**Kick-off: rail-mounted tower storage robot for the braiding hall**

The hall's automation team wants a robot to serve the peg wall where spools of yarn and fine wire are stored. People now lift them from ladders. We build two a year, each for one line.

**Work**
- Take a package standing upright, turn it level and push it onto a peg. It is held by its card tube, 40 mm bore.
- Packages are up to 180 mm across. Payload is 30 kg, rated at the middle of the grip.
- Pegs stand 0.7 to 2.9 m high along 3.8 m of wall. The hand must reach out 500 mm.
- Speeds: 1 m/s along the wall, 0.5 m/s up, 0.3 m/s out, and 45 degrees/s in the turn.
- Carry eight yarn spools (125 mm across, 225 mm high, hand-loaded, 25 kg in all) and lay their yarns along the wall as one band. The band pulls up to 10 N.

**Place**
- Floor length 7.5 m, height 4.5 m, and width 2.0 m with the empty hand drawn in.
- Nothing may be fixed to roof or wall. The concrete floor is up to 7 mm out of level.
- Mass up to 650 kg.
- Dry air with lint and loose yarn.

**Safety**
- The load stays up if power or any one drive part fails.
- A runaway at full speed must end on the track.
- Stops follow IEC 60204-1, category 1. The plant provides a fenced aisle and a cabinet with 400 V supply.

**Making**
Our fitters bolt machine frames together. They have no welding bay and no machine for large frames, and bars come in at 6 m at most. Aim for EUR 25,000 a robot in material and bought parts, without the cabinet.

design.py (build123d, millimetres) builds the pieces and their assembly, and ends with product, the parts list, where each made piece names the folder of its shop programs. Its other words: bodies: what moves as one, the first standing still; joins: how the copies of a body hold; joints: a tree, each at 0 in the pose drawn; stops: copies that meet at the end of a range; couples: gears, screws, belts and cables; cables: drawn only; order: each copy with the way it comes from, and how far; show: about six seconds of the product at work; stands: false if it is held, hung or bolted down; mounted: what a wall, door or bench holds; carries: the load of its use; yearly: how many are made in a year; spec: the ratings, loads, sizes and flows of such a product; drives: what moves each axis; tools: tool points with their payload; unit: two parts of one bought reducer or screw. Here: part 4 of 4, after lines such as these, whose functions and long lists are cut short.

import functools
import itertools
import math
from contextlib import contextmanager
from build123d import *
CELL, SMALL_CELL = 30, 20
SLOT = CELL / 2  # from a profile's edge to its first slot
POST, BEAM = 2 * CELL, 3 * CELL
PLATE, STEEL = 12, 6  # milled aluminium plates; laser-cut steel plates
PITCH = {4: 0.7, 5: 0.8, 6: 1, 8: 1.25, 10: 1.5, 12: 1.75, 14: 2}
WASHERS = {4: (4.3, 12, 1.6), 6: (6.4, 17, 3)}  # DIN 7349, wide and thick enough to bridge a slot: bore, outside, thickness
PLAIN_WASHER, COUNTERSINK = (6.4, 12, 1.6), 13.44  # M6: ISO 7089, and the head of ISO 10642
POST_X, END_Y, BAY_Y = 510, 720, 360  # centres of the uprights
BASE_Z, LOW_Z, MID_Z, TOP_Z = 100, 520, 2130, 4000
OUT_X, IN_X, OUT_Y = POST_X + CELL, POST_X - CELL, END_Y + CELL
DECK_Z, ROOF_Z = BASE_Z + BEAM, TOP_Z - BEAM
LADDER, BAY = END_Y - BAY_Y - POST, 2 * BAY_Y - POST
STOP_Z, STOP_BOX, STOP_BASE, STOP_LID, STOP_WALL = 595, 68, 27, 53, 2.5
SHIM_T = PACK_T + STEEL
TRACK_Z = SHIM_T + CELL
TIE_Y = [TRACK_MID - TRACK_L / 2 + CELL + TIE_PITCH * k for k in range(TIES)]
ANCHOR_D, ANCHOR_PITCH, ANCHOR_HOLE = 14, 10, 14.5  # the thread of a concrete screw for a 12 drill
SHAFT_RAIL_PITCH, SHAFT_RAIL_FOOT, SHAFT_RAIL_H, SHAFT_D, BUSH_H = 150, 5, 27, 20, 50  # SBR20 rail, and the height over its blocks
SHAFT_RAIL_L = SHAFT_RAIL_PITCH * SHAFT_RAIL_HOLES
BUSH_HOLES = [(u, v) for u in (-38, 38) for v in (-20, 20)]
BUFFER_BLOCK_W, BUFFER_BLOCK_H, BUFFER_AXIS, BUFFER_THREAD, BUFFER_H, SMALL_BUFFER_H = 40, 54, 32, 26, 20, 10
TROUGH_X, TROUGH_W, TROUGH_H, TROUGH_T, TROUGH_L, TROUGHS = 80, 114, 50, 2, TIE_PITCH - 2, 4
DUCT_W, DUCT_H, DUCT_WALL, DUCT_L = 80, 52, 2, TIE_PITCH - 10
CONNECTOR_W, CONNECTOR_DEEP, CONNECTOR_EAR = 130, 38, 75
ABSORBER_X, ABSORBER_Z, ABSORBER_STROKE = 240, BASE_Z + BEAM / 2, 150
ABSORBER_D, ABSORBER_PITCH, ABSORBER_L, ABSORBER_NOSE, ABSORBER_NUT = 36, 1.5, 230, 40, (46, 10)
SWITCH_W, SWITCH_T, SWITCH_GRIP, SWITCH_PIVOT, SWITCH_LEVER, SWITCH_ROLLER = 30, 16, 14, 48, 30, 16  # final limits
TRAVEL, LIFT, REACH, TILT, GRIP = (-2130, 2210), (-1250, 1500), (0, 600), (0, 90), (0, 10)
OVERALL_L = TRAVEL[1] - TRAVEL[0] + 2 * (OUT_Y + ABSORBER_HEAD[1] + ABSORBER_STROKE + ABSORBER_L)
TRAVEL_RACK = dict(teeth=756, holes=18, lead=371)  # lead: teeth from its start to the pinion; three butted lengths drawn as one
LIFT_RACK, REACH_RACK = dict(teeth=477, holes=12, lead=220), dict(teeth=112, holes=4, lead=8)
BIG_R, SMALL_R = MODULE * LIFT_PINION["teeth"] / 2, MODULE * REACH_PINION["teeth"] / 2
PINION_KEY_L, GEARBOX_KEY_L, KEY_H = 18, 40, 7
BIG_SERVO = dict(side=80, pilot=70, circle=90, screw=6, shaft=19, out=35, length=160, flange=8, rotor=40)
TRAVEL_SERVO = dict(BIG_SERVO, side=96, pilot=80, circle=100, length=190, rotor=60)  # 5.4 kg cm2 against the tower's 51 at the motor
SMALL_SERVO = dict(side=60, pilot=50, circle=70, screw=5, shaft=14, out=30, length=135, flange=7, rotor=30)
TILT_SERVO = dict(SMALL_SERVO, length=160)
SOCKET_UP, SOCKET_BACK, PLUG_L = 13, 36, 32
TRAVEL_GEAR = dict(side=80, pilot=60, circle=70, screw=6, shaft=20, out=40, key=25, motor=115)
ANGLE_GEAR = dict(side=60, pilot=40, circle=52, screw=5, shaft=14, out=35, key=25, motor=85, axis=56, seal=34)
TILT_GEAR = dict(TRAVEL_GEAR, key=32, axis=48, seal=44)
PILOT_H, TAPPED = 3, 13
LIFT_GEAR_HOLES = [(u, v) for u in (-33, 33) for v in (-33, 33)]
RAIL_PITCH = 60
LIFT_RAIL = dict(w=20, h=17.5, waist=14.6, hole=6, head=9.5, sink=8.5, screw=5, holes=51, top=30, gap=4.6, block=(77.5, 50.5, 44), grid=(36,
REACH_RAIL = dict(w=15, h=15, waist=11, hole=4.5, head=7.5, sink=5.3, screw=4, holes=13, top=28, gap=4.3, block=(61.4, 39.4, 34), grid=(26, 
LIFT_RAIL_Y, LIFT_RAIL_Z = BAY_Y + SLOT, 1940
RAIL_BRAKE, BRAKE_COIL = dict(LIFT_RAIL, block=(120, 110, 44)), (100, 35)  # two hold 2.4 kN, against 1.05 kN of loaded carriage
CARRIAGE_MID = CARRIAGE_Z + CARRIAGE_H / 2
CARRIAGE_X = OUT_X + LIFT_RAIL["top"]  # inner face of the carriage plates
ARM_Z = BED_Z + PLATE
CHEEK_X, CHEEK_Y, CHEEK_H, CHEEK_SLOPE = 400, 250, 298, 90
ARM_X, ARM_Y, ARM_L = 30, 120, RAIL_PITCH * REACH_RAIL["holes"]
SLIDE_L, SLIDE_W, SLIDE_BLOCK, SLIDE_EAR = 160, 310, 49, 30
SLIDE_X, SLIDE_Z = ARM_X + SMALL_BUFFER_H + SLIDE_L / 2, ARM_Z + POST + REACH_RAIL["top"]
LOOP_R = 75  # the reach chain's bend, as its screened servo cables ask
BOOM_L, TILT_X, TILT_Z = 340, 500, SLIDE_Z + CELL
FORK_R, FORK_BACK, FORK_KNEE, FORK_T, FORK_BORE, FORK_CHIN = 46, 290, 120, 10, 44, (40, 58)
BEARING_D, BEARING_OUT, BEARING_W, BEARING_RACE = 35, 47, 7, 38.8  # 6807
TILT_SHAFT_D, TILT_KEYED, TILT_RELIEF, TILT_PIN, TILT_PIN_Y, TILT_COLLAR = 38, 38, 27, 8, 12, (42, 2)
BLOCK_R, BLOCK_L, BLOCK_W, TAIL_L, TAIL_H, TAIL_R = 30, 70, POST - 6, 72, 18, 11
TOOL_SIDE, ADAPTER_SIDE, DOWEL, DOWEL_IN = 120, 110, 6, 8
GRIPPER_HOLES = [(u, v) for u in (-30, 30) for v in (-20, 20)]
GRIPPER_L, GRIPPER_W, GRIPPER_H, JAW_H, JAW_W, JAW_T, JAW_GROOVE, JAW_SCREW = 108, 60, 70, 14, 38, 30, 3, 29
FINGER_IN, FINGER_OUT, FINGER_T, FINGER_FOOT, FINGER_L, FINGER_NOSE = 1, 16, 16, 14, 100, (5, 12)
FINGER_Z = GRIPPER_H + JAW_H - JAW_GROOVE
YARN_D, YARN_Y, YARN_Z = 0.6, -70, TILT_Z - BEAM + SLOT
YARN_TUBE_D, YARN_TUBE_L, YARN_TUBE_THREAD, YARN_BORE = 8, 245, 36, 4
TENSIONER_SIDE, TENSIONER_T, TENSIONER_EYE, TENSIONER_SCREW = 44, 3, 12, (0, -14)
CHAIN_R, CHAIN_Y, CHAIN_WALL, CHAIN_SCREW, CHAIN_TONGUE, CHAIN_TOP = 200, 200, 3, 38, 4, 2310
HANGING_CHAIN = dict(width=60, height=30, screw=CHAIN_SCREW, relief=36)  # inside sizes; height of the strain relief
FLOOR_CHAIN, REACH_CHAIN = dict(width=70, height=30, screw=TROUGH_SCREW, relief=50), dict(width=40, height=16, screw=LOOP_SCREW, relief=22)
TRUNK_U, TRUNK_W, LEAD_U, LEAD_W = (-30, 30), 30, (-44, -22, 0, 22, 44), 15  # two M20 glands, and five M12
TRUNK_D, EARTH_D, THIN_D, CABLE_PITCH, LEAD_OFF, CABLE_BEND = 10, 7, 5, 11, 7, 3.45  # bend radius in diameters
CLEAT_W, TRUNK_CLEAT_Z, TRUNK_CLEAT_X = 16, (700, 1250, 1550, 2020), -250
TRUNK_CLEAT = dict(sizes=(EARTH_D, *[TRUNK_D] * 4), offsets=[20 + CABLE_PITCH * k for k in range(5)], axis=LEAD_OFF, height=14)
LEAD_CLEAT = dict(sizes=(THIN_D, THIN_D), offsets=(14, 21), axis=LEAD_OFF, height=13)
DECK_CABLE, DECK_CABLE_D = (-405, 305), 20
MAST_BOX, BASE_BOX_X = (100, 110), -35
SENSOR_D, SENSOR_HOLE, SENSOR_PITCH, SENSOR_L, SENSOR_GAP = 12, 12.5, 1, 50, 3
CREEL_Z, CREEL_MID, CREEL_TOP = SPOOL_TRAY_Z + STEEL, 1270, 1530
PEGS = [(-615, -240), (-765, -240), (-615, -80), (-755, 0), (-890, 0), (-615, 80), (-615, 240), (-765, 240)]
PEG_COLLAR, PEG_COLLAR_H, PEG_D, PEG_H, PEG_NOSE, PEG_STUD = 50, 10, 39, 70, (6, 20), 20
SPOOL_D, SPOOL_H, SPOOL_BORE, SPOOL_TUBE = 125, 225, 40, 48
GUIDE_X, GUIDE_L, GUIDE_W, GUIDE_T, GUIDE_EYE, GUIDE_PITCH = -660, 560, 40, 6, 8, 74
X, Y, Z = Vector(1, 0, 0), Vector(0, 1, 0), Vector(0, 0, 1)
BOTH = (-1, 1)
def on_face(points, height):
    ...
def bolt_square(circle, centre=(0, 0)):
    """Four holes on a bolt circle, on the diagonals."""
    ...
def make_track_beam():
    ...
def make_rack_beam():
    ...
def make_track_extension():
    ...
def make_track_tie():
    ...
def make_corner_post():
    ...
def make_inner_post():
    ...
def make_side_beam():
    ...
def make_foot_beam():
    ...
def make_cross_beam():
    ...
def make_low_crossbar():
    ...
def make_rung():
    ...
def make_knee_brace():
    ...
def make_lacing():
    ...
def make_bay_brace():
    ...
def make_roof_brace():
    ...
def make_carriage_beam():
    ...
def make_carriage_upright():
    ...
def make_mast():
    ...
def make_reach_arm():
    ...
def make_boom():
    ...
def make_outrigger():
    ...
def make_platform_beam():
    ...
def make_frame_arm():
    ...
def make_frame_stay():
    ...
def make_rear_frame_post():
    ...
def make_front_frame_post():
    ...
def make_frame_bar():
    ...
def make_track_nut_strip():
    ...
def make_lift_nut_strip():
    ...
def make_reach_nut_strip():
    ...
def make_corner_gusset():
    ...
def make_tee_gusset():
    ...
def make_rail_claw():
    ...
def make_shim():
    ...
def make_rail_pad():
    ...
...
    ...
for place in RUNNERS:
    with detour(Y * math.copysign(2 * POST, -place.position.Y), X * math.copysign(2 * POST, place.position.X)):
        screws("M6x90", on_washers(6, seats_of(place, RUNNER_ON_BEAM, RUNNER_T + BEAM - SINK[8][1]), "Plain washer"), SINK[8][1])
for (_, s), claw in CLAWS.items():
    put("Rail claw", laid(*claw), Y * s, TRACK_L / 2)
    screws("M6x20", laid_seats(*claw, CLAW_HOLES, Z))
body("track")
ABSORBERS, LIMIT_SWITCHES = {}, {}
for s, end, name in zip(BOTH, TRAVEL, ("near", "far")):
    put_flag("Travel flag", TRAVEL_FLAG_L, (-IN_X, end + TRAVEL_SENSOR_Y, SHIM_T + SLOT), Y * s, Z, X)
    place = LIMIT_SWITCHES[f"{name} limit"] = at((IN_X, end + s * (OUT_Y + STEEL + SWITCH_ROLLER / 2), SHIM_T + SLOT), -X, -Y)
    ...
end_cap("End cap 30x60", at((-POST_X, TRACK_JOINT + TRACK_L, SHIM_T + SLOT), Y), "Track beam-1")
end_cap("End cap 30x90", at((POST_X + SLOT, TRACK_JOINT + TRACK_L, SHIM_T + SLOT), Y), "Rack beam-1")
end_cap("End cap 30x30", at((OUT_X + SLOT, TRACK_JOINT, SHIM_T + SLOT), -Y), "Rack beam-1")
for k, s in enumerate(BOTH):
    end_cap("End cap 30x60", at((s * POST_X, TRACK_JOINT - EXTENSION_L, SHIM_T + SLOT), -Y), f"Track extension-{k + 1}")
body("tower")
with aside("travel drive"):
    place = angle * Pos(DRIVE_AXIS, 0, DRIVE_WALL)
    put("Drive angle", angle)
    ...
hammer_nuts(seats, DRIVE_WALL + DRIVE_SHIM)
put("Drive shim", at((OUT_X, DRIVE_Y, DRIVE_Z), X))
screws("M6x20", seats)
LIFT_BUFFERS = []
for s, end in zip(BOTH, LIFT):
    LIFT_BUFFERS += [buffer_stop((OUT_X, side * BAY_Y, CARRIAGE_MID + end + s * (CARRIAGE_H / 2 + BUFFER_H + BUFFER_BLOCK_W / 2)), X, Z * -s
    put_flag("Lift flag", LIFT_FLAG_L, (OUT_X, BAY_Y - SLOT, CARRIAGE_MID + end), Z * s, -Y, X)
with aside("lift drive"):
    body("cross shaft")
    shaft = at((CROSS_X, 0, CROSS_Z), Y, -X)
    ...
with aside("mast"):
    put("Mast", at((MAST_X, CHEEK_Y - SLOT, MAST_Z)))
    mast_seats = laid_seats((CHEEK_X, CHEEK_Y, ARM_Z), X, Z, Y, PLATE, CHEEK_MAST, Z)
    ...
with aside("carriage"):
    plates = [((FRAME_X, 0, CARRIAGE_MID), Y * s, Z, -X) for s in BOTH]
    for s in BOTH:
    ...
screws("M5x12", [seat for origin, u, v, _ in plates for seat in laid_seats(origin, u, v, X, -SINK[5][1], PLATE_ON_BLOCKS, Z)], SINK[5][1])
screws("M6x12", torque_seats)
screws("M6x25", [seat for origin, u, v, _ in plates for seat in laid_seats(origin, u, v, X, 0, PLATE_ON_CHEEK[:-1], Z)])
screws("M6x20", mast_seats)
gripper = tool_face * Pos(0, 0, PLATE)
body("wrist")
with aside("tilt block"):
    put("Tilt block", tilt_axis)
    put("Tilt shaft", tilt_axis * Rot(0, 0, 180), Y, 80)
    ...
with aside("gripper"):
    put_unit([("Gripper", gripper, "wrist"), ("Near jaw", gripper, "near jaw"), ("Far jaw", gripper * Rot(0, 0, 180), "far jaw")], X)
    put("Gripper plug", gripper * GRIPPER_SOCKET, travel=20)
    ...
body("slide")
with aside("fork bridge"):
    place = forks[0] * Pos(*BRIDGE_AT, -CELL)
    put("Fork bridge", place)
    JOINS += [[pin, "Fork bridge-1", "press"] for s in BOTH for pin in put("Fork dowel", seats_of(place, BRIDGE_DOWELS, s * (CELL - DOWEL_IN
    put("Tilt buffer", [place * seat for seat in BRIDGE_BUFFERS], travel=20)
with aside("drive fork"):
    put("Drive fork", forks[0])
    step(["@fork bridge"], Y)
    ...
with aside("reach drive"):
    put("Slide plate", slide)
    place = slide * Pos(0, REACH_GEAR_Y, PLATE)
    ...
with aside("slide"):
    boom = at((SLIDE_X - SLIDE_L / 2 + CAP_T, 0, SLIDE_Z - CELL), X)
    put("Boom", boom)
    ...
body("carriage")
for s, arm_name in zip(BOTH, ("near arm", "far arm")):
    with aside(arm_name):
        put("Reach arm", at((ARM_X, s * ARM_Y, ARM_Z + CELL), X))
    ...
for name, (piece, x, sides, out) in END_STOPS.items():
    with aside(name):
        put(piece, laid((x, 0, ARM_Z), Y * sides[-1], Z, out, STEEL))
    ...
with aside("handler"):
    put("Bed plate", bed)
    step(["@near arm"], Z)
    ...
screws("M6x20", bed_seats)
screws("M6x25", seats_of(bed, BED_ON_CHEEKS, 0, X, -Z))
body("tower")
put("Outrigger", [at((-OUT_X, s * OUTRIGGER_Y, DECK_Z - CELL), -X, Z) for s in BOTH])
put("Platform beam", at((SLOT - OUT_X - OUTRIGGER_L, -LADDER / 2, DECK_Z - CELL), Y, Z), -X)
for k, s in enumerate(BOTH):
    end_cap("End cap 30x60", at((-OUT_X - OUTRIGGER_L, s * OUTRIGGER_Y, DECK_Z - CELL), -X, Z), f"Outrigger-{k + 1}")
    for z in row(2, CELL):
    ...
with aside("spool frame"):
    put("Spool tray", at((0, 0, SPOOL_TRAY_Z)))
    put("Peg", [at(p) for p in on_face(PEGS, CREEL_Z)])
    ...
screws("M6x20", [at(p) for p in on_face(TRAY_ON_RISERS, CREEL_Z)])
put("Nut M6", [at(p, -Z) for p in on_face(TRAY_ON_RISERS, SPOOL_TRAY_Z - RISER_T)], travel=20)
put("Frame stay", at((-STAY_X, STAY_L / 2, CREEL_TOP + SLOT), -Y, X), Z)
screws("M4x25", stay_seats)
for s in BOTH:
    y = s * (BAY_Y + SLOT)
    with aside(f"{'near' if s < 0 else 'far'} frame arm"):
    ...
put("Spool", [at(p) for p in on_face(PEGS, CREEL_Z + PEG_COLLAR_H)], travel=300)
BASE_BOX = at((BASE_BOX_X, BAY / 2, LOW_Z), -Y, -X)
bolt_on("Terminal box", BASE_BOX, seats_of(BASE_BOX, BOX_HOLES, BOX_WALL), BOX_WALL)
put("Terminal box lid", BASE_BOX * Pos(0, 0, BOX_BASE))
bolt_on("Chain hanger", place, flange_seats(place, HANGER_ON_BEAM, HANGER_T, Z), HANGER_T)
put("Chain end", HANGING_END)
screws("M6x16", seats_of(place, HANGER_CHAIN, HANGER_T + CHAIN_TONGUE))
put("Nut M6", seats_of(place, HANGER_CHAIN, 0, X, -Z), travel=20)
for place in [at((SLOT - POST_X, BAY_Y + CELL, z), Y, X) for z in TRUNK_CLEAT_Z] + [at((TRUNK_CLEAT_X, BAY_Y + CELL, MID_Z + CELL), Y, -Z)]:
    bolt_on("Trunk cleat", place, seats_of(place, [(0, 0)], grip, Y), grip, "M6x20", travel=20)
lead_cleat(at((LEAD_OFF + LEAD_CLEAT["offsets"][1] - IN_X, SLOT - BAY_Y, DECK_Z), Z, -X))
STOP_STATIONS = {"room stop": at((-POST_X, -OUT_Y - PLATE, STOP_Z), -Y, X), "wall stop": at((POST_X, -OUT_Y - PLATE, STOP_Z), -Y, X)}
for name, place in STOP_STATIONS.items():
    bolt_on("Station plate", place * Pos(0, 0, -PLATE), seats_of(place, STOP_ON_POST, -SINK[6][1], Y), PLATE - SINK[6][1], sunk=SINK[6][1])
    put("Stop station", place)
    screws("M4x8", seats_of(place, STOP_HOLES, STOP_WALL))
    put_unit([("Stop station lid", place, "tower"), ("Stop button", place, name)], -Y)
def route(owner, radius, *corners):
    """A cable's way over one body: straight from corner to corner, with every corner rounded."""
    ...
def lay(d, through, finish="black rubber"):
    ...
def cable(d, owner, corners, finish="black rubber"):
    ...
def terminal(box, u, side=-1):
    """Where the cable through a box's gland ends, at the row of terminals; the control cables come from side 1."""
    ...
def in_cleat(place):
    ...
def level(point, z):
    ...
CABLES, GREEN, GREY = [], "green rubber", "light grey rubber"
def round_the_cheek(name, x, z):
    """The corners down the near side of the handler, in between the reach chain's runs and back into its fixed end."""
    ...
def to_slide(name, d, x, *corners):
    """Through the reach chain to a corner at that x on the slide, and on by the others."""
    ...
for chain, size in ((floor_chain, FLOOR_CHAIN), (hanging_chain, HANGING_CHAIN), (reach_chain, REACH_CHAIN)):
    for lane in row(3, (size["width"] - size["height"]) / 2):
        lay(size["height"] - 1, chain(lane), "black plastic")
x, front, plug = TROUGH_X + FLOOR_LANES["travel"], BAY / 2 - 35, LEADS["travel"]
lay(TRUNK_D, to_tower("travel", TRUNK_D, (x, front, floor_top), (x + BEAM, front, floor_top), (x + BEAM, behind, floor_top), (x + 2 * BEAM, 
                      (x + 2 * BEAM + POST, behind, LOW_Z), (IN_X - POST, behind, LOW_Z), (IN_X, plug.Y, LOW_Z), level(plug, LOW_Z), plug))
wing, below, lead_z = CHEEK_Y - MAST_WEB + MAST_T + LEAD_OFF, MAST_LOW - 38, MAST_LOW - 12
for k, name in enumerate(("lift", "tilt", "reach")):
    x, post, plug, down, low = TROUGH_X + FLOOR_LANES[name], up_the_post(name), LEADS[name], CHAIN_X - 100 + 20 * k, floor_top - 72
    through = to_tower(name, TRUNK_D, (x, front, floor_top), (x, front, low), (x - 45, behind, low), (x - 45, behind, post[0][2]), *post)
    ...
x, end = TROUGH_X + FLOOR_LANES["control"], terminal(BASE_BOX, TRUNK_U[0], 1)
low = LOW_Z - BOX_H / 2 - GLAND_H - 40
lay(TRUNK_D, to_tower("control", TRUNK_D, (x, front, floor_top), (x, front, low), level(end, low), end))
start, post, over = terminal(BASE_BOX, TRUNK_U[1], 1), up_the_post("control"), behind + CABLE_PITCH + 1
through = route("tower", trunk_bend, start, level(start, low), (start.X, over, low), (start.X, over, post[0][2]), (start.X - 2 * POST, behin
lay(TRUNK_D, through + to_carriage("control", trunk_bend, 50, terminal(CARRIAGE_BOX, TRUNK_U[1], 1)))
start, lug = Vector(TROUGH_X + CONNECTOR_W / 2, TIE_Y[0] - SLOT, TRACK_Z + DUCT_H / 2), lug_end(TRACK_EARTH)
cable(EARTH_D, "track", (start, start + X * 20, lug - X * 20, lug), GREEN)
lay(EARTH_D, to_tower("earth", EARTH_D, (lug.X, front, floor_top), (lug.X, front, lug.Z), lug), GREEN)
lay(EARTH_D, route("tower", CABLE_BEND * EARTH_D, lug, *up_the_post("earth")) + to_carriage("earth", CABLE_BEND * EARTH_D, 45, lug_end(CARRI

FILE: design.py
# The final limit switches' leads run over the floor to the connector
for s, place in zip(BOTH, LIMIT_SWITCHES.values()):
    start, end = (place * Pos(s * SWITCH_W / 2, 0, SWITCH_T / 2)).position, Vector(TROUGH_X + CONNECTOR_W / 2, TIE_Y[0] - SLOT + s * LEAD_OFF, TRACK_Z + DUCT_H - LEAD_OFF)
    x, y, z, foot = end.X + 40, start.Y - s * CELL, THIN_D / 2, end.Y + s * POST
    under_trough = [(TROUGH_X, y, z), (TROUGH_X, foot + 2 * BEAM, z)] if s > 0 else [(x, y, z)]
    cable(THIN_D, "track", (start, (start.X, y, start.Z), (start.X - POST, y, z), *under_trough, (x, foot, z), (x, foot, end.Z), (x, end.Y, end.Z), end))

# Leads from the base box: the two stop buttons and the travel sensor
above = LOW_Z + 130
for k, place in enumerate(STOP_STATIONS.values()):
    start, end = terminal(BASE_BOX, LEAD_U[-1 - k]), (place * Pos(0, -18, STOP_BASE / 2)).position
    x, y, z, near = -IN_X + (k + 1) * LEAD_OFF, BAY / 2 - LEAD_OFF, DECK_Z + LEAD_OFF, math.copysign(IN_X - LEAD_OFF, end.X)
    across, beside, top = [(x, SLOT - END_Y, z)] if k else [], BASE_BOX_X - BEAM - k * LEAD_OFF, above + k * LEAD_OFF
    cable(THIN_D, "tower", (start, level(start, top), (beside, start.Y, top), (beside, y, LOW_Z + k * LEAD_OFF), (x, y - k * LEAD_OFF, LOW_Z + k * LEAD_OFF),
                            (x, y - k * LEAD_OFF, z), *across, (near, SLOT - END_Y, z), (near, SLOT - END_Y, STOP_Z - 150), (near, end.Y, STOP_Z - 130), level(end, STOP_Z - 80), end))
start, (x, y), top = terminal(BASE_BOX, LEAD_U[2]), DECK_CABLE, above + 2 * LEAD_OFF
cable(THIN_D, "tower", (start, level(start, top), (start.X - 110, start.Y, top), (start.X - 110, y, LOW_Z), (x, y, LOW_Z),
                        (x, y, BASE_Z - LEAD_OFF), (x, TRAVEL_SENSOR.Y - POST, BASE_Z - LEAD_OFF), (x, TRAVEL_SENSOR.Y, TRAVEL_SENSOR.Z), TRAVEL_SENSOR))

# Leads from the carriage box: reach home sensor, both rail brakes, lift sensor and gripper
start, z, flank, low = terminal(CARRIAGE_BOX, LEAD_U[0]), ARM_Z + CELL, ARM_Y + CELL + (THIN_D + 1) / 2, REACH_SENSOR - Z * 20
x, y = start.X - 10, SLIDE_W / 2 + LEAD_OFF
cable(THIN_D, "carriage", (start, level(start, lead_z), (x, y, below), (x, y, z), (x - POST, flank, z), (low.X, flank, z), (low.X, flank, low.Z), low, REACH_SENSOR))
for k, s in enumerate(BOTH):
    start, z = terminal(CARRIAGE_BOX, LEAD_U[2 + k]), lead_z - (2 - k) * (THIN_D + 1)
    end = Vector(CARRIAGE_X - 10, s * (LIFT_RAIL_Y - RAIL_BRAKE["block"][2] / 2), CARRIAGE_MID + 35)
    y, across = s * (CHEEK_Y + CELL), z - 24
    cable(THIN_D, "carriage", (start, level(start, z), (CHEEK_X, start.Y, z), (end.X, start.Y, across), (end.X, y, across), (end.X, y, end.Z), end))
start, turn = terminal(CARRIAGE_BOX, LEAD_U[4]), LIFT_SENSOR + X * 22
cable(THIN_D, "carriage", (start, level(start, lead_z), (CHEEK_X, start.Y, lead_z), (turn.X, start.Y, below), level(turn, below), turn, LIFT_SENSOR))
start, plug = terminal(CARRIAGE_BOX, LEAD_U[1]), (gripper * GRIPPER_SOCKET * Pos(0, 0, PLUG_L)).position
x, fork, wrist = SLIDE_X + SLIDE_L / 2 + 10, in_cleat(SLIDE_CLEATS[-1]), in_cleat(WRIST_CLEAT)
through = route("carriage", CABLE_BEND * THIN_D, start, level(start, lead_z), *round_the_cheek("gripper", CHEEK_X - 25, lead_z + 20))
through += to_slide("gripper", THIN_D, x, (x, fork.Y, fork.Z), fork + X * CLEAT_W)
through += [["slide", [TILT_X, BEAM, TILT_Z], xyz(X)]]  # the slack for the tilt lies on its axis
through += route("wrist", CABLE_BEND * THIN_D, wrist - X * CLEAT_W, wrist + X * 24, (wrist.X + 24, plug.Y + 18, wrist.Z), plug + Y * 18, plug)
lay(THIN_D, through, GREY)

# Yarn: from each spool up through its eye to the tensioner; from there as one band through the rear stop's eye and the tube
inlet, outlet = ((TENSIONER * Pos(s * (TENSIONER_SIDE / 2 + 2), 0, TENSIONER_EYE)).position for s in BOTH)
for (x, y), eye in zip(sorted(PEGS, key=lambda peg: peg[::-1]), GUIDE_EYES):
    start = (x + SPOOL_TUBE / 2 + 1, y, CREEL_Z + PEG_COLLAR_H + SPOOL_H - 6)
    cable(YARN_D, "tower", (start, eye.position - Z * (GUIDE_T + 3), eye.position + Z * 4, inlet, inlet + X * (TENSIONER_SIDE / 2)), "#c9b98f fabric")
eye = Vector(ARM_X - STEEL - 4, YARN_Y, YARN_Z)
span = (eye - outlet).normalized()
through = route("tower", CABLE_BEND * YARN_D, inlet + X * (TENSIONER_SIDE / 2), outlet, outlet + span * 5) + route("carriage", CABLE_BEND * YARN_D, eye - span * 5, eye, eye + X * 20)
lay(YARN_D, through + [["slide", xyz((YARN_TUBE * Pos(0, 0, z)).position), xyz(X)] for z in (0, YARN_TUBE_L)], "#c9b98f fabric")


# ---------------------------------------------------------------- what the pieces are

PROFILE, ALLOY, SHEET, MILD = "aluminium 6063-T6", "aluminium 6061-T6", "aluminium 5052-H32", "mild steel S235"
ANODISED, BLACK_ANODISED, ZINC, BLUE_GREY, BLACK_POWDER, BLACK = "anodised aluminium", "black anodised", "zinc steel", "#93abb0 paint", "black paint", "black plastic"
SHAFT_GUIDE = f"supported shaft rail SBR20 in two lengths of {SHAFT_RAIL_L}, ground square to butt, with four open tandem blocks of self-aligning high-load ball bushings, 6.5 kN"
LIFT_GUIDE = f"profile rail 20 with two carriages, {LIFT_RAIL['holes'] * RAIL_PITCH} long, 17.8 kN"
REACH_GUIDE = f"profile rail 15 with two carriages, {ARM_L} long, 11.4 kN"
FLANGE_UNIT = "oval flanged bearing unit UCFL205, shaft 25, bolts 99 apart"
BEARING = "sealed deep-groove ball bearing 6807-2RS, 35 x 47 x 7, 4.7 kN"
GRIPPER = "parallel servo gripper 24 V 3 A, 200 to 800 N a jaw, self-locking, jaws linked by rack and pinion, with part detection"
TERMINAL_BOX = "terminal box 120 x 160 x 70 for dry rooms, 24 V 6 A, with 20 terminals, two M20 and five M12 glands and captive lid screws"
DUCT = "PVC cable trunking 80 x 54 with snap-on lid"
STOP_STATION = "emergency stop station 68 x 68, 40 mm head, 2 NC, with gland"
ABSORBER = f"self-compensating shock absorber M36 x 1.5, stroke {ABSORBER_STROKE}, 600 J, for 460 kg at 1 m/s, with return spring and polyurethane head"
LIMIT_SWITCH = "safety limit switch with roller lever, 2 NC with positive opening, 24 V, moulded lead"
SERVO_SENSORS = "thermal protector and single-cable multi-turn encoder"


def made(material, finish, *names):
    return {name: {"folder": name.lower().replace(" ", "_"), "material": material, "finish": finish} for name in names}


def thread(d, mouth, way, depth, male=False, pitch=None):
    return {"male": male, "d": d, "pitch": pitch or PITCH[d], "from": xyz(mouth), "to": xyz(Vector(mouth) + way * depth)}


def bought(name, material, finish, grams, threads=()):
    return {"bought": name, "material": material, "finish": finish, "grams": grams, **({"threads": threads} if threads else {})}


def hammer_nut(d, cell, slot, grams):
    _, _, thick, _, neck = HAMMER[cell]
    return bought(f"hammer nut for profile {cell}, slot {slot}, M{d}, steel, with contact teeth", "mild steel", ZINC, grams, [thread(d, (0, 0, neck), -Z, neck + thick)])


def floor_anchor(length, grip, grams):
    return bought(f"concrete screw anchor 12 x {length}, hexagon flange head", "steel", ZINC, grams, [thread(ANCHOR_D, (0, 0, 0), -Z, grip, male=True, pitch=-ANCHOR_PITCH)])


def rail_block(name, rail, grams):
    return bought(name, "bearing steel", "ground steel", grams, [thread(rail["screw"], p, -Z, rail["deep"]) for p in block_holes(rail)])


GRIPPER_THREADS = [thread(5, p, Z, TAPPED) for p in on_face(GRIPPER_HOLES, 0)] + [thread(12, GRIPPER_SOCKET.position, -X, 8, male=True, pitch=1)]
JAW = bought(GRIPPER, "steel", "steel", 250, [thread(8, (JAW_SCREW, 0, FINGER_Z), -Z, JAW_H)])
SMALL_BUFFER = bought("rubber stop buffer 20 x 10, stud M6 x 10", "rubber", "black rubber", 10, [thread(6, (0, 0, 0), -Z, 10, male=True)])


def energy_chain(size, radius, metres, grams, rating=""):
    """One of a chain's two ends; the links between them are not weighed."""
    name = f"energy chain {size['width']} x {size['height']} inside, radius {radius}, {metres} m{rating}, with both end brackets and strain reliefs"
    return bought(name, "PA6-GF30", BLACK, grams)


def gearmotor(axis, motor, servo, motor_grams, gearbox, seat, face_screw, face_holes, gear_grams):
    """The five parts of an axis's servo motor and gearbox."""
    plugs = [thread(17, socket(servo), Z, 8, male=True, pitch=1)]
    tapped = [thread(servo["screw"], (seat * Pos(p)).position, way_of(seat, -Z), TAPPED) for p in on_face(bolt_square(servo["circle"]), 0)]
    tapped += [thread(face_screw, p, Z, TAPPED) for p in on_face(face_holes, 0)]
    return {
        f"{axis} motor": bought(motor, "aluminium", BLACK_POWDER, motor_grams[0], plugs),
        f"{axis} rotor": bought(motor, "steel", "steel", motor_grams[1]),
        f"{axis} gearbox": bought(gearbox, "steel", "blackened steel", gear_grams[0], tapped),
        f"{axis} gearbox output": bought(gearbox, "alloy steel 42CrMo4", "steel", gear_grams[1]),
        f"{axis} gearbox input": bought(gearbox, "steel", "steel", gear_grams[2]),
    }


def joint(name, kind, on, place, axis, limits=None, moves=None, **words):
    return {"name": name, "type": kind, "on": on, "moves": moves or name, "at": xyz(place), "axis": xyz(axis), **({"range": list(limits)} if limits else {}), **words}


def spindle(name, on, piece):
    """A hinge that turns all round, about the z of that piece."""
    return joint(name, "hinge", on, PLACES[piece][0].position, way_of(PLACES[piece][0]))


def reduction(axis, output, ratio):
    name = axis.capitalize()
    return {"follows": f"{axis} rotor", "drive": output, "ratio": ratio, "between": [f"{name} gearbox input-1", f"{name} gearbox output-1"], "unit": True}


def copies(name, piece):
    return [place * piece for place in PLACES[name]]


if __name__ == "__main__":
    assembly = Compound(children=[
        *copies("Track beam", make_track_beam()),  # Track beam
        *copies("Rack beam", make_rack_beam()),  # Rack beam
        *copies("Track tie", make_track_tie()),  # Track tie
        *copies("Corner post", make_corner_post()),  # Corner post
        *copies("Inner post", make_inner_post()),  # Inner post
        *copies("Side beam", make_side_beam()),  # Side beam
        *copies("Cross beam", make_cross_beam()),  # Cross beam
        *copies("Low crossbar", make_low_crossbar()),  # Low crossbar
        *copies("Rung", make_rung()),  # Rung
        *copies("Knee brace", make_knee_brace()),  # Knee brace
        *copies("Lacing", make_lacing()),  # Lacing
        *copies("Bay brace", make_bay_brace()),  # Bay brace
        *copies("Roof brace", make_roof_brace()),  # Roof brace
        *copies("Carriage beam", make_carriage_beam()),  # Carriage beam
        *copies("Carriage upright", make_carriage_upright()),  # Carriage upright
        *copies("Outrigger", make_outrigger()),  # Outrigger
        *copies("Platform beam", make_platform_beam()),  # Platform beam
        *copies("Frame arm", make_frame_arm()),  # Frame arm
        *copies("Frame stay", make_frame_stay()),  # Frame stay
        *copies("Front frame post", make_front_frame_post()),  # Front frame post
        *copies("Rear frame post", make_rear_frame_post()),  # Rear frame post
        *copies("Frame bar", make_frame_bar()),  # Frame bar
        *copies("Mast", make_mast()),  # Mast
        *copies("Reach arm", make_reach_arm()),  # Reach arm
        *copies("Boom", make_boom()),  # Boom
        *copies("Track nut strip", make_track_nut_strip()),  # Track nut strip
        *copies("Lift nut strip", make_lift_nut_strip()),  # Lift nut strip
        *copies("Reach nut strip", make_reach_nut_strip()),  # Reach nut strip
        *copies("Shim", make_shim()),  # Shim
        *copies("Rail pad", make_rail_pad()),  # Rail pad
        *copies("Anchor plate", make_anchor_plate()),  # Anchor plate
        *copies("Travel flag", make_travel_flag()),  # Travel flag
        *copies("Lift flag", make_lift_flag()),  # Lift flag
        *copies("Sensor bracket", make_sensor_bracket()),  # Sensor bracket
        *copies("Chain hanger", make_chain_hanger()),  # Chain hanger
        *copies("Corner gusset", make_corner_gusset()),  # Corner gusset
        *copies("Tee gusset", make_tee_gusset()),  # Tee gusset
        *copies("Rail claw", make_rail_claw()),  # Rail claw
        *copies("Rear stop", make_rear_stop()),  # Rear stop
        *copies("Front stop", make_front_stop()),  # Front stop
        *copies("Riser", make_riser()),  # Riser
        *copies("Cable tray", make_cable_tray()),  # Cable tray
        *copies("Torque arm", make_torque_arm()),  # Torque arm
        *copies("Mast bracket", make_mast_bracket()),  # Mast bracket
        *copies("Spool tray", make_spool_tray()),  # Spool tray
        *copies("Thread guide", make_thread_guide()),  # Thread guide
        *copies("Trough", make_trough()),  # Trough
        *copies("End deck", make_end_deck()),  # End deck
        *copies("Middle deck", make_middle_deck()),  # Middle deck
        *copies("Runner plate", make_runner_plate()),  # Runner plate
        *copies("Buffer block", make_buffer_block()),  # Buffer block
        *copies("Station plate", make_station_plate()),  # Station plate
        *copies("Drive angle", make_drive_angle()),  # Drive angle
        *copies("Carriage plate", make_carriage_plate()),  # Carriage plate
        *copies("Guide rod", make_guide_rod()),  # Guide rod
        *copies("Cheek", make_cheek()),  # Cheek
        *copies("Bed plate", make_bed_plate()),  # Bed plate
        *copies("Slide plate", make_slide_plate()),  # Slide plate
        *copies("Drive fork", make_drive_fork()),  # Drive fork
        *copies("Idler fork", make_idler_fork()),  # Idler fork
        *copies("Tilt block", make_tilt_block()),  # Tilt block
        *copies("Tool plate", make_tool_plate()),  # Tool plate
        *copies("Gripper adapter", make_gripper_adapter()),  # Gripper adapter
        *copies("Travel pinion", make_travel_pinion()),  # Travel pinion
        *copies("Lift pinion", make_lift_pinion()),  # Lift pinion
        *copies("Reach pinion", make_reach_pinion()),  # Reach pinion
        *copies("Tilt shaft", make_tilt_shaft()),  # Tilt shaft
        *copies("Travel guard", make_travel_guard()),  # Travel guard
        *copies("Lift guard", make_lift_guard()),  # Lift guard
        *copies("Reach guard", make_reach_guard()),  # Reach guard
        *copies("Cross shaft", make_cross_shaft()),  # Cross shaft
        *copies("Finger", make_finger()),  # Finger
        *copies("Peg", make_peg()),  # Peg
        *copies("Track extension", make_track_extension()),  # Track extension
        *copies("Foot beam", make_foot_beam()),  # Foot beam
        *copies("Absorber stand", make_absorber_stand()),  # Absorber stand
        *copies("Drive shim", make_drive_shim()),  # Drive shim
        *copies("Fork bridge", make_fork_bridge()),  # Fork bridge
        *copies("Tube holder", make_tube_holder()),  # Tube holder
        *copies("Limit cam", make_limit_cam()),  # Limit cam
        *copies("Towing block", make_towing_block()),  # Towing block
        *copies("Screw M4x8", make_cap_screw(4, 8)),  # Screw M4x8
        *copies("Screw M4x12", make_cap_screw(4, 12)),  # Screw M4x12
        *copies("Screw M4x16", make_cap_screw(4, 16)),  # Screw M4x16
        *copies("Screw M4x20", make_cap_screw(4, 20)),  # Screw M4x20
        *copies("Screw M4x25", make_cap_screw(4, 25)),  # Screw M4x25
        *copies("Screw M4x30", make_cap_screw(4, 30)),  # Screw M4x30
        *copies("Screw M5x12", make_cap_screw(5, 12)),  # Screw M5x12
        *copies("Screw M5x16", make_cap_screw(5, 16)),  # Screw M5x16
        *copies("Screw M5x20", make_cap_screw(5, 20)),  # Screw M5x20
        *copies("Screw M6x10", make_cap_screw(6, 10)),  # Screw M6x10
        *copies("Screw M6x12", make_cap_screw(6, 12)),  # Screw M6x12
        *copies("Screw M6x16", make_cap_screw(6, 16)),  # Screw M6x16
        *copies("Screw M6x20", make_cap_screw(6, 20)),  # Screw M6x20
        *copies("Screw M6x25", make_cap_screw(6, 25)),  # Screw M6x25
        *copies("Screw M6x30", make_cap_screw(6, 30)),  # Screw M6x30
        *copies("Screw M6x40", make_cap_screw(6, 40)),  # Screw M6x40
        *copies("Screw M6x60", make_cap_screw(6, 60)),  # Screw M6x60
        *copies("Screw M6x65", make_cap_screw(6, 65)),  # Screw M6x65
        *copies("Screw M6x90", make_cap_screw(6, 90)),  # Screw M6x90
        *copies("Screw countersunk M6x12", make_countersunk_screw(12)),  # Screw countersunk M6x12
        *copies("Screw M8x25", make_cap_screw(8, 25)),  # Screw M8x25
        *copies("Screw M8x100", make_cap_screw(8, 100)),  # Screw M8x100

        *copies("Set screw M6", make_set_screw(6, 8)),  # Set screw M6
        *copies("Set screw M4", make_set_screw(4, 6)),  # Set screw M4
        *copies("Bolt M14x45", make_hex_bolt(14, 45, 21, 8.8)),  # Bolt M14x45
        *copies("Nut M14", make_lock_nut(14, 21, 12.8, 17)),  # Nut M14
        *copies("Nut M10", make_lock_nut(10, 16, 8.4, 11.4)),  # Nut M10
        *copies("Nut M6", make_lock_nut(6, 10, 5.2, 7)),  # Nut M6
        *copies("Sensor nut", make_nut(SENSOR_D, 18, 6)),  # Sensor nut
        *copies("Washer M4", make_ring(*WASHERS[4])),  # Washer M4
        *copies("Washer M6", make_ring(*WASHERS[6])),  # Washer M6
        *copies("Plain washer M6", make_ring(*PLAIN_WASHER)),  # Plain washer M6
        *copies("Contact washer M6", make_ring(*PLAIN_WASHER)),  # Contact washer M6
        *copies("Tilt pin", make_dowel(TILT_PIN, 2 * BLOCK_R)),  # Tilt pin
        *copies("Dowel", make_dowel(DOWEL, 28)),  # Dowel
        *copies("Fork dowel", make_dowel(DOWEL, DOWEL_IN + FORK_T)),  # Fork dowel
        *copies("Deck screw", make_deck_screw()),  # Deck screw
        *copies("Bearing outer ring", make_ring(BEARING_RACE + 0.1, BEARING_OUT, BEARING_W)),  # Bearing outer ring
        *copies("Bearing inner ring", make_ring(BEARING_D, BEARING_RACE, BEARING_W)),  # Bearing inner ring
        *copies("Hammer nut M6", make_hammer_nut(6)),  # Hammer nut M6
        *copies("Hammer nut M4", make_hammer_nut(4)),  # Hammer nut M4
        *copies("Small hammer nut M4", make_hammer_nut(4, SMALL_CELL)),  # Small hammer nut M4
        *copies("Floor anchor", make_floor_anchor(TRACK_Z + STEEL)),  # Floor anchor
        *copies("Short anchor", make_floor_anchor(SHIM_T)),  # Short anchor
        *copies("Levelling pack", make_levelling_pack()),  # Levelling pack
        *copies("Pinion key", make_key(PINION_KEY_L)),  # Pinion key
        *copies("Gearbox key", make_key(GEARBOX_KEY_L)),  # Gearbox key
        *copies("Bracket 20", make_bracket(20)),  # Bracket 20
        *copies("Bracket 30", make_bracket(30)),  # Bracket 30
        *copies("Bracket 60", make_bracket(60)),  # Bracket 60
        *copies("End cap 60x60", make_end_cap(2, 2)),  # End cap 60x60
        *copies("End cap 30x30", make_end_cap(1, 1)),  # End cap 30x30
        *copies("End cap 30x60", make_end_cap(2, 1)),  # End cap 30x60
        *copies("End cap 30x90", make_end_cap(3, 1)),  # End cap 30x90
        *copies("End cap 20x20", make_end_cap(1, 1, SMALL_CELL)),  # End cap 20x20
        *copies("Buffer", make_buffer(40, BUFFER_H, 8, 23)),  # Buffer
        *copies("Small buffer", make_buffer(20, SMALL_BUFFER_H, 6, 10)),  # Small buffer
        *copies("Tilt buffer", make_buffer(20, SMALL_BUFFER_H, 6, 10)),  # Tilt buffer
        *copies("Shock absorber", make_shock_absorber()),  # Shock absorber
        *copies("Absorber rod", make_absorber_rod()),  # Absorber rod
        *copies("Absorber nut", make_nut(ABSORBER_D, *ABSORBER_NUT)),  # Absorber nut
        *copies("Yarn eye", make_yarn_eye()),  # Yarn eye
        *copies("Yarn tube", make_yarn_tube()),  # Yarn tube
        *copies("Yarn tensioner", make_yarn_tensioner()),  # Yarn tensioner
        *copies("Spool", make_spool()),  # Spool
        *copies("Shaft rail", make_shaft_rail()),  # Shaft rail
        *copies("Bushing block", make_bushing_block()),  # Bushing block
        *copies("Lift rail", make_profile_rail(LIFT_RAIL)),  # Lift rail
        *copies("Lift block", make_rail_block(LIFT_RAIL)),  # Lift block
        *copies("Rail brake", make_rail_brake()),  # Rail brake
        *copies("Reach rail", make_profile_rail(REACH_RAIL)),  # Reach rail
        *copies("Reach block", make_rail_block(REACH_RAIL)),  # Reach block
        *copies("Travel rack", make_rack(TRAVEL_RACK)),  # Travel rack
        *copies("Lift rack", make_rack(LIFT_RACK)),  # Lift rack
        *copies("Reach rack", make_rack(REACH_RACK)),  # Reach rack
        *copies("Flange unit", make_ucfl_housing()),  # Flange unit
        *copies("Flange unit outer ring", make_ucfl_outer_ring()),  # Flange unit outer ring
        *copies("Flange unit inner ring", make_ucfl_inner_ring()),  # Flange unit inner ring
        *copies("Travel motor", make_servo(TRAVEL_SERVO)),  # Travel motor
        *copies("Travel rotor", make_rotor(TRAVEL_SERVO)),  # Travel rotor
        *copies("Travel gearbox", make_travel_gearbox()),  # Travel gearbox
        *copies("Travel gearbox output", make_gearbox_output(TRAVEL_GEAR)),  # Travel gearbox output
        *copies("Travel gearbox input", make_gearbox_input(TRAVEL_SERVO, TRAVEL_INPUT)),  # Travel gearbox input
        *copies("Lift motor", make_servo(BIG_SERVO)),  # Lift motor
        *copies("Lift rotor", make_rotor(BIG_SERVO)),  # Lift rotor
        *copies("Lift gearbox", make_lift_gearbox()),  # Lift gearbox
        *copies("Lift gearbox output", make_lift_gearbox_output()),  # Lift gearbox output
        *copies("Lift gearbox input", make_gearbox_input(BIG_SERVO, LIFT_INPUT)),  # Lift gearbox input
        *copies("Reach motor", make_servo(SMALL_SERVO)),  # Reach motor
        *copies("Reach rotor", make_rotor(SMALL_SERVO)),  # Reach rotor
        *copies("Reach gearbox", make_angle_gearbox(ANGLE_GEAR, REACH_MOTOR, REACH_INPUT)),  # Reach gearbox
        *copies("Reach gearbox output", make_gearbox_output(ANGLE_GEAR)),  # Reach gearbox output
        *copies("Reach gearbox input", make_gearbox_input(SMALL_SERVO, REACH_INPUT)),  # Reach gearbox input
        *copies("Tilt motor", make_servo(TILT_SERVO)),  # Tilt motor
        *copies("Tilt rotor", make_rotor(TILT_SERVO)),  # Tilt rotor
        *copies("Tilt gearbox", make_angle_gearbox(TILT_GEAR, TILT_MOTOR, TILT_INPUT)),  # Tilt gearbox
        *copies("Tilt gearbox output", make_gearbox_output(TILT_GEAR)),  # Tilt gearbox output
        *copies("Tilt gearbox input", make_gearbox_input(TILT_SERVO, TILT_INPUT)),  # Tilt gearbox input
        *copies("Gripper", make_gripper()),  # Gripper
        *copies("Near jaw", make_jaw()),  # Near jaw
        *copies("Far jaw", make_jaw()),  # Far jaw
        *copies("Gripper plug", make_plug(12)),  # Gripper plug
        *copies("Motor plug", make_plug(17)),  # Motor plug
        *copies("Sensor", make_sensor()),  # Sensor
        *copies("Terminal box", make_terminal_box()),  # Terminal box
        *copies("Terminal box lid", make_terminal_box_lid()),  # Terminal box lid
        *copies("Chain end", make_chain_end(**HANGING_CHAIN)),  # Chain end
        *copies("Floor chain end", make_chain_end(**FLOOR_CHAIN)),  # Floor chain end
        *copies("Earth lug", make_earth_lug()),  # Earth lug
        *copies("Trunk cleat", make_cleat(**TRUNK_CLEAT)),  # Trunk cleat
        *copies("Lead cleat", make_cleat(**LEAD_CLEAT)),  # Lead cleat
        *copies("Reach chain end", make_chain_end(**REACH_CHAIN)),  # Reach chain end
        *copies("Limit switch", make_limit_switch()),  # Limit switch
        *copies("Limit lever", make_limit_lever()),  # Limit lever
        *copies("Duct", make_duct()),  # Duct
        *copies("Duct lid", make_duct_lid()),  # Duct lid
        *copies("Connector", make_connector()),  # Connector
        *copies("Stop station", make_stop_station()),  # Stop station
        *copies("Stop station lid", make_stop_station_lid()),  # Stop station lid
        *copies("Stop button", make_stop_button()),  # Stop button
    ])

product = {
    "name": "Rail-mounted tower storage robot",
    "yearly": 2,
    "pieces": {
        **made(PROFILE, ANODISED, "Track beam", "Rack beam", "Track tie", "Corner post", "Inner post", "Side beam", "Cross beam", "Low crossbar", "Rung", "Knee brace",
               "Lacing", "Bay brace", "Roof brace", "Carriage beam", "Carriage upright", "Outrigger", "Platform beam", "Frame arm", "Frame stay", "Front frame post",
               "Rear frame post", "Frame bar", "Track extension", "Foot beam"),
        **made(PROFILE, BLACK_ANODISED, "Mast", "Reach arm", "Boom"),
        **made(MILD, "bright steel", "Track nut strip", "Lift nut strip", "Reach nut strip", "Drive shim"),
        **made(MILD, ZINC, "Shim", "Rail pad", "Anchor plate", "Travel flag", "Lift flag", "Sensor bracket", "Chain hanger", "Absorber stand", "Tube holder", "Runner plate", "Limit cam"),
        **made(MILD, BLUE_GREY, "Corner gusset", "Tee gusset", "Rail claw"),
        **made(MILD, BLACK_POWDER, "Rear stop", "Front stop", "Riser", "Cable tray", "Torque arm", "Mast bracket"),
        **made(SHEET, ANODISED, "Spool tray", "Thread guide", "Trough"),
        **made("plywood", "#3d3b34 paint", "End deck", "Middle deck"),
        **made(ALLOY, ANODISED, "Buffer block", "Station plate", "Drive angle", "Carriage plate", "Guide rod"),
        **made(ALLOY, BLACK_ANODISED, "Cheek", "Bed plate", "Slide plate", "Drive fork", "Idler fork", "Fork bridge", "Tilt block", "Tool plate", "Gripper adapter", "Towing block"),
        **made("steel C45", "blackened steel", "Travel pinion", "Lift pinion", "Reach pinion", "Tilt shaft"),
        **made("PA12", BLACK, "Travel guard", "Lift guard", "Reach guard"),
        **made("steel C45", "ground steel", "Cross shaft"),
        **made("aluminium 7075-T6", BLACK_ANODISED, "Finger"),
        **made("free-cutting steel 11SMnPb30", ZINC, "Peg"),
        "Screw M4x8": {"bought": "ISO4762 M4x8", "finish": ZINC},
        "Screw M4x12": {"bought": "ISO4762 M4x12", "finish": ZINC},
        "Screw M4x16": {"bought": "ISO4762 M4x16", "finish": ZINC},
        "Screw M4x20": {"bought": "ISO4762 M4x20", "finish": ZINC},
        "Screw M4x25": {"bought": "ISO4762 M4x25", "finish": ZINC},
        "Screw M4x30": {"bought": "ISO4762 M4x30", "finish": ZINC},
        "Screw M5x12": {"bought": "ISO4762 M5x12", "finish": "blackened steel"},
        "Screw M5x16": {"bought": "ISO4762 M5x16", "finish": ZINC},
        "Screw M5x20": {"bought": "ISO4762 M5x20", "finish": ZINC},
        "Screw M6x10": {"bought": "ISO4762 M6x10", "finish": ZINC},
        "Screw M6x12": {"bought": "ISO4762 M6x12", "finish": ZINC},
        "Screw M6x16": {"bought": "ISO4762 M6x16", "finish": ZINC},
        "Screw M6x20": {"bought": "ISO4762 M6x20", "finish": ZINC},
        "Screw M6x25": {"bought": "ISO4762 M6x25", "finish": ZINC},
        "Screw M6x30": {"bought": "ISO4762 M6x30", "finish": ZINC},
        "Screw M6x40": {"bought": "ISO4762 M6x40", "finish": ZINC},
        "Screw M6x60": {"bought": "ISO4762 M6x60", "finish": ZINC},
        "Screw M6x65": {"bought": "ISO4762 M6x65", "finish": ZINC},
        "Screw M6x90": {"bought": "ISO4762 M6x90", "finish": ZINC},
        "Screw countersunk M6x12": {"bought": "ISO10642 M6x12", "finish": ZINC},
        "Screw M8x25": {"bought": "ISO4762 M8x25", "finish": ZINC},
        "Screw M8x100": {"bought": "ISO4762 M8x100", "finish": ZINC},
        "Set screw M6": {"bought": "ISO4026 M6x8"},
        "Set screw M4": {"bought": "ISO4026 M4x6"},
        "Bolt M14x45": {"bought": "ISO4017 M14x45"},
        "Nut M14": {"bought": "ISO7040 M14"},
        "Nut M10": {"bought": "ISO7040 M10"},
        "Nut M6": {"bought": "ISO7040 M6"},
        "Sensor nut": {"bought": "ISO4035 M12x1"},
        "Washer M4": bought("heavy washer DIN 7349 M4, 12 x 1.6", "mild steel", ZINC, 1.2),
        "Washer M6": bought("heavy washer DIN 7349 M6, 17 x 3", "mild steel", ZINC, 4.6),
        "Plain washer M6": {"bought": "ISO7089 M6", "finish": ZINC},
        "Contact washer M6": bought("toothed contact washer M6, 12 x 1.6", "steel", ZINC, 1),
        "Tilt pin": {"bought": "ISO2338 8x60"},
        "Dowel": {"bought": "ISO2338 6x28"},
        "Fork dowel": {"bought": "ISO2338 6x18"},
        "Deck screw": {"bought": "TAPPING 5.5x19"},
        "Bearing outer ring": bought(BEARING, "bearing steel", "ground steel", 17),
        "Bearing inner ring": bought(BEARING, "bearing steel", "ground steel", 12),
        "Hammer nut M6": hammer_nut(6, CELL, 8, 3.2),
        "Hammer nut M4": hammer_nut(4, CELL, 8, 3.8),
        "Small hammer nut M4": hammer_nut(4, SMALL_CELL, 6, 1.2),
        "Floor anchor": floor_anchor(130, TRACK_Z + STEEL, 85),
        "Short anchor": floor_anchor(100, SHIM_T, 55),
        "Levelling pack": bought("pack of slotted levelling shims 100 x 60, leaves of 0.2 to 2", "steel", ZINC, 170),
        "Pinion key": bought(f"parallel key DIN 6885 A 8 x 7 x {PINION_KEY_L}", "steel C45", "steel", 7),
        "Gearbox key": bought(f"parallel key DIN 6885 A 8 x 7 x {GEARBOX_KEY_L}", "steel C45", "steel", 17),
        "Bracket 20": bought("die-cast corner bracket 20 x 20 for slotted profile", "aluminium A380", BLACK_POWDER, 6),
        "Bracket 30": bought("die-cast corner bracket 30 x 30 for slotted profile", "aluminium A380", BLACK_POWDER, 20),
        "Bracket 60": bought("die-cast corner bracket 60 x 60 for slotted profile", "aluminium A380", BLACK_POWDER, 58),
        "End cap 60x60": bought("end cap for profile 60 x 60", "PA6", BLACK, 12),
        "End cap 30x30": bought("end cap for profile 30 x 30", "PA6", BLACK, 3),
        "End cap 30x60": bought("end cap for profile 30 x 60", "PA6", BLACK, 6),
        "End cap 30x90": bought("end cap for profile 30 x 90", "PA6", BLACK, 9),
        "End cap 20x20": bought("end cap for profile 20 x 20", "PA6", BLACK, 1.4),
        "Buffer": bought("rubber stop buffer 40 x 20, stud M8 x 23", "rubber", "black rubber", 55, [thread(8, (0, 0, 0), -Z, 23, male=True)]),
        "Small buffer": SMALL_BUFFER,
        "Tilt buffer": SMALL_BUFFER,
        "Shock absorber": bought(ABSORBER, "steel", "blackened steel", 1300, [thread(ABSORBER_D, (0, 0, 0), -Z, ABSORBER_L, male=True, pitch=ABSORBER_PITCH)]),
        "Absorber rod": bought(ABSORBER, "steel", "chrome", 330),
        "Absorber nut": bought("thin lock nut M36 x 1.5", "steel", "blackened steel", 65, [thread(ABSORBER_D, (0, 0, 0), Z, ABSORBER_NUT[1], pitch=ABSORBER_PITCH)]),
        "Yarn eye": bought("flanged ceramic yarn eyelet 8 x 4", "ceramic", "white plastic", 1.3),
        "Yarn tube": bought("yarn guide tube 8 x 245 with ceramic mouths, shank M12 x 1", "stainless steel 304", "stainless steel", 90,
                            [thread(SENSOR_D, (0, 0, 0), Z, YARN_TUBE_THREAD, male=True, pitch=SENSOR_PITCH)]),
        "Yarn tensioner": bought("disc yarn tensioner with two ceramic eyes", "aluminium", BLACK_ANODISED, 35),
        "Spool": dict(bought("yarn package 125 x 225 on a 40 mm tube", "card", "#c9b98f fabric", 1500), prop=True),
        "Shaft rail": bought(SHAFT_GUIDE, "bearing steel", "aluminium", 10750),
        "Bushing block": bought(SHAFT_GUIDE, "aluminium", "aluminium", 500, [thread(6, p, -Z, TAPPED) for p in on_face(BUSH_HOLES, BUSH_H)]),
        "Lift rail": bought(LIFT_GUIDE, "bearing steel", "blackened steel", 6760),
        "Lift block": rail_block(LIFT_GUIDE, LIFT_RAIL, 300),
        "Rail brake": rail_block("spring-applied rail brake for profile rail 20, holds 1200 N, released by 24 V 0.8 A, moulded lead", RAIL_BRAKE, 1150),
        "Reach rail": bought(REACH_GUIDE, "bearing steel", "ground steel", 1130),
        "Reach block": rail_block(REACH_GUIDE, REACH_RAIL, 180),
        "Travel rack": bought("gear rack module 2, 20 x 20, matched set of three lengths of 252 teeth, drilled to order", "steel C45", "steel", 13100),
        "Lift rack": bought("gear rack module 2, 20 x 20, 477 teeth, cut and drilled to order", "steel C45", "steel", 8320),
        "Reach rack": bought("gear rack module 2, 20 x 20, 112 teeth, cut and drilled to order", "steel C45", "blackened steel", 1940),
        "Flange unit": bought(FLANGE_UNIT, "cast iron", "dark grey paint", 430),
        "Flange unit outer ring": bought(FLANGE_UNIT, "bearing steel 100Cr6 with rubber seals", "bright steel", 105),
        "Flange unit inner ring": bought(FLANGE_UNIT, "bearing steel 100Cr6", "bright steel", 86),
        "Gripper": bought(GRIPPER, "aluminium", BLACK_ANODISED, 1200, GRIPPER_THREADS),
        "Near jaw": JAW,
        "Far jaw": JAW,
        "Gripper plug": bought("keyed circular cable plug M12", "zinc", "nickel", 20, [thread(12, (0, 0, 0), Z, 8, pitch=1)]),
        "Motor plug": bought("keyed circular cable plug M17", "zinc", "nickel", 35, [thread(17, (0, 0, 0), Z, 8, pitch=1)]),
        "Sensor": bought("inductive sensor M12 x 1, flush, 6 mm on all metals, PNP, 24 V, moulded lead", "brass", "nickel", 30, [thread(SENSOR_D, (0, 0, 0), Z, SENSOR_L, male=True, pitch=SENSOR_PITCH)]),
        "Terminal box": bought(TERMINAL_BOX, "PC", BLACK, 420),
        "Terminal box lid": bought(TERMINAL_BOX, "PC", BLACK, 110),
        "Chain end": energy_chain(HANGING_CHAIN, CHAIN_R, 2.8, 110),
        "Floor chain end": energy_chain(FLOOR_CHAIN, CHAIN_R, 5.8, 170, ", rated for an upper run of 2.8 m unsupported with its cables"),
        "Reach chain end": energy_chain(REACH_CHAIN, LOOP_R, 0.7, 55),
        "Earth lug": bought("ring cable lug M6, 10 mm2, with toothed contact face", "copper", "tin", 4),
        "Trunk cleat": bought("cable cleat for five cables of 7 to 10 mm", "PA6", BLACK, 13),
        "Lead cleat": bought("twin cable cleat for 5 mm cables", "PA6", BLACK, 7),
        "Limit switch": bought(LIMIT_SWITCH, "zinc", BLACK_POWDER, 150),
        "Limit lever": bought(LIMIT_SWITCH, "steel", ZINC, 18),
        "Duct": bought(DUCT, "PVC", "#e8e6dc plastic", 600),
        "Duct lid": bought(DUCT, "PVC", "#e8e6dc plastic", 300),
        "Connector": bought("metal connector housing, 500 V 16 A: four screened 9-pole servo sockets, 19-pole, 8-pole and 10 mm2 earth sockets", "aluminium", "grey paint", 600),
        "Stop station": bought(STOP_STATION, "ABS", "#e0a020 plastic", 71),
        "Stop station lid": bought(STOP_STATION, "ABS", "#e0a020 plastic", 74),
        "Stop button": bought(STOP_STATION, "PA6", "red plastic", 14),
        **gearmotor("Travel", f"high-inertia AC servo motor 96, 230 V 820 W, 2.6 N m, 3000 rpm, with brake, {SERVO_SENSORS}", TRAVEL_SERVO, (4100, 1700),
                    "planetary gearbox 80, 12:1", TRAVEL_MOTOR, 6, bolt_square(TRAVEL_GEAR["circle"]), (2050, 600, 150)),
        **gearmotor("Lift", f"AC servo motor 80, 230 V 750 W, 2.4 N m, 3000 rpm, with 5 N m brake, {SERVO_SENSORS}", BIG_SERVO, (2600, 800),
                    "right-angle bevel planetary gearbox 90, 25:1, hollow shaft 25", LIFT_MOTOR, 6, LIFT_GEAR_HOLES, (4500, 750, 200)),
        **gearmotor("Reach", f"AC servo motor 60, 230 V 200 W, 0.64 N m, 3000 rpm, with brake, {SERVO_SENSORS}", SMALL_SERVO, (1170, 330),
                    "right-angle planetary gearbox 60, 20:1", REACH_MOTOR, 5, bolt_square(ANGLE_GEAR["circle"]), (1350, 430, 120)),
        **gearmotor("Tilt", f"AC servo motor 60, 230 V 400 W, 1.27 N m, 3000 rpm, with brake, {SERVO_SENSORS}", TILT_SERVO, (1600, 400),
                    "right-angle planetary gearbox 80, 100:1", TILT_MOTOR, 6, bolt_square(TILT_GEAR["circle"]), (4500, 600, 150)),
    },
    "bodies": BODIES,
    "joins": JOINS + [[f"Spool-{k + 1}", f"Peg-{k + 1}", "rests"] for k in range(len(PEGS))],
    "joints": [
        joint("travel", "slide", "track", (POST_X, 0, TRACK_Z + SHAFT_RAIL_H), Y, TRAVEL, "tower"),
        joint("lift", "slide", "tower", (CARRIAGE_X, 0, CARRIAGE_MID), Z, LIFT, "carriage"),
        joint("reach", "slide", "carriage", (SLIDE_X, 0, SLIDE_Z), X, REACH, "slide"),
        joint("tilt", "hinge", "slide", (TILT_X, 0, TILT_Z), Y, TILT, "wrist", after={"reach": REACH[1]}),  # the PLC tilts only at full reach; the buffers stand just beyond this range
        joint("grip", "slide", "wrist", gripper.position + X * GRIPPER_H, -Y, GRIP, "near jaw"),
        joint("far jaw", "slide", "wrist", gripper.position + X * GRIPPER_H, Y, GRIP),
        spindle("travel pinion", "tower", "Travel gearbox output"),
        spindle("cross shaft", "carriage", "Cross shaft"),
        spindle("reach pinion", "slide", "Reach gearbox output"),
        spindle("travel rotor", "tower", "Travel rotor"),
        spindle("lift rotor", "carriage", "Lift rotor"),
        spindle("reach rotor", "slide", "Reach rotor"),
        spindle("tilt rotor", "slide", "Tilt rotor"),
        *[joint(name, "slide", "tower", place.position, Y, (0, 5)) for name, place in STOP_STATIONS.items()],
        *[joint(name, "slide", "track", place.position, way_of(place, -Z), (0, ABSORBER_STROKE)) for name, place in ABSORBERS.items()],
        *[joint(name, "hinge", "track", (place * Pos(0, SWITCH_PIVOT)).position, X, (-70, 70)) for name, place in LIMIT_SWITCHES.items()],
    ],
    "stops": [
        {"joint": "travel", "at": TRAVEL[0], "between": ["Cross beam-1", "Absorber rod-1"]},
        {"joint": "travel", "at": TRAVEL[1], "between": ["Cross beam-10", "Absorber rod-2"]},
        {"joint": "lift", "at": LIFT[0], "between": ["Carriage plate-1", LIFT_BUFFERS[0]]},
        {"joint": "lift", "at": LIFT[1], "between": ["Carriage plate-1", LIFT_BUFFERS[2]]},
        {"joint": "reach", "at": REACH[0], "between": ["Slide plate-1", "Small buffer-1"]},
        {"joint": "reach", "at": REACH[1], "between": ["Slide plate-1", "Small buffer-3"]},
    ],
    "couples": [
        {"follows": "travel pinion", "drive": "travel", "ratio": math.degrees(1 / BIG_R), "between": ["Travel pinion-1", "Travel rack-1"]},
        {"follows": "cross shaft", "drive": "lift", "ratio": math.degrees(1 / BIG_R), "between": ["Lift pinion-1", "Lift rack-1"]},
        {"follows": "reach pinion", "drive": "reach", "ratio": math.degrees(1 / SMALL_R), "between": ["Reach pinion-1", "Reach rack-1"]},
        reduction("travel", "travel pinion", 12),
        reduction("lift", "cross shaft", 25),
        reduction("reach", "reach pinion", 20),
        reduction("tilt", "tilt", 100),
        {"follows": "far jaw", "drive": "grip", "ratio": 1, "between": ["Far jaw-1", "Near jaw-1"], "unit": True},
    ],
    "drives": [
        {"joint": "travel", "by": ["Travel motor-1", "Travel rotor-1"], "rated": 740, "peak": 2000, "speed": 1000, "brake": True},
        {"joint": "lift", "by": ["Lift motor-1", "Lift rotor-1"], "rated": 1350, "peak": 3000, "speed": 500, "brake": True},
        {"joint": "reach", "by": ["Reach motor-1", "Reach rotor-1"], "rated": 560, "peak": 1500, "speed": 300, "brake": True},
        {"joint": "tilt", "by": ["Tilt motor-1", "Tilt rotor-1"], "rated": 105, "peak": 160, "speed": 45, "brake": True},
        {"joint": "grip", "by": ["Gripper-1", "Near jaw-1"], "rated": 800, "peak": 800, "speed": 40, "brake": True},
    ],
    # At the fingers' middle, 30 kg and the wrist ask 75 N m of the tilt; pointing down, the teeth hold 560 N at a friction of 0.35
    "tools": [{"on": "Gripper-1", "at": xyz((gripper * Pos(0, 0, FINGER_Z + FINGER_FOOT + FINGER_L / 2)).position), "payload_kg": 30}],
    "carries": [{"on": ["Spool tray-1"], "newtons": 250}, {"on": ["Finger-1", "Finger-2"], "newtons": 300}],
    # A cabinet beside the track (400 V three-phase, 3 kVA; isolator, type B RCD, a 6 A breaker for each drive, 24 V 10 A) and the aisle's fence are not part of the robot.
    # Its supply rails come through the connector on the near tie:
    #   four servo cables, each on its own 9-pole socket and under its own screen: 4 x 0.75 mm2, a screened brake pair and a screened encoder pair
    #     230 V three-phase: travel 4.8 A and lift 4.4 A (13 A peak), tilt 2.8 A (8 A peak), reach 1.6 A (5 A peak)
    #     24 V 0.5 A for the motor's spring brake, from the drive's brake output; 10 V 0.15 A and the data for its encoder and thermal protector
    #   control cable, 18 x 0.5 mm2, screened, on the 19-pole socket and the 20 terminals of each box; only 24 V enters the boxes
    #     gripper supply 4 cores (3 A, fused at 4 A), its command and reply 2, sensor supply 2 (0.1 A), sensor signals 3, stop channels 4, rail brakes 2 (1.6 A), spare 1
    #   protective earth, 10 mm2, to lugs on track, tower and carriage, beside the earth core to each motor
    #     the hammer nuts' teeth bond profile to profile through the anodising; contact washers bond the troughs and the cable tray
    # Travel motor: drive 1, by the floor chain. Lift motor: drive 2, by the floor and hanging chains. Reach and tilt motors: drives 3 and 4, by all three chains.
    # Gripper: its own driver, commanded by the PLC, from the carriage box through the reach chain.
    # Travel sensor (base box), lift and reach home sensors (carriage box): PLC inputs.
    #   Along a flag the axis slows to a creep, and it halts 20 short of its buffer; travel keeps to 250 mm/s unless the slide is home.
    # Safety relay, two channels each: both stop buttons (base box), both final limit switches (8-pole socket), the fence's gate switches and a fixed stop button at each end of the aisle.
    #   It ramps all four drives down, then cuts their torque and closes the motors' brakes and both rail brakes (IEC 60204-1, category 1).
    #   The rail brakes (carriage box) also close on lift overspeed and whenever power is off; spools are changed with the gate open and the drives cut.
    "cables": CABLES,
    "order": ORDER,  # lids, cleats and cable clamps are closed after wiring, later than they are listed
    "show": [
        {"move": {"reach": 600}, "seconds": 0.7},
        {"move": {"tilt": 90}, "seconds": 0.8},
        {"move": {"travel": -600, "lift": -900}, "seconds": 1},
        {"move": {"lift": -1000}, "seconds": 0.3},
        {"move": {"grip": 3}, "seconds": 0.2},
        {"move": {"lift": -200, "tilt": 0}, "seconds": 0.8},
        {"move": {"lift": 400, "reach": 0}, "seconds": 0.8},
        {"move": {"travel": 2150, "lift": 1300}, "seconds": 1.5},
        {"move": {"reach": 600}, "seconds": 0.8},
        {"move": {"grip": 0}, "seconds": 0.2},
        {"move": {"reach": 0}, "seconds": 0.8},
        {"move": {"travel": 0, "lift": 0}, "seconds": 1.5},
    ],
    "stands": False,
    "mounted": [name for name in BODIES["track"] if name.startswith(("Levelling pack", "Floor anchor", "Short anchor", "Anchor plate"))],  # anchored to the floor
    "spec": {"grams": 557000, "size": [None, OVERALL_L, TOP_Z]},  # an estimate: 415 kg that move, 130 kg of track, 12 kg of spools
}
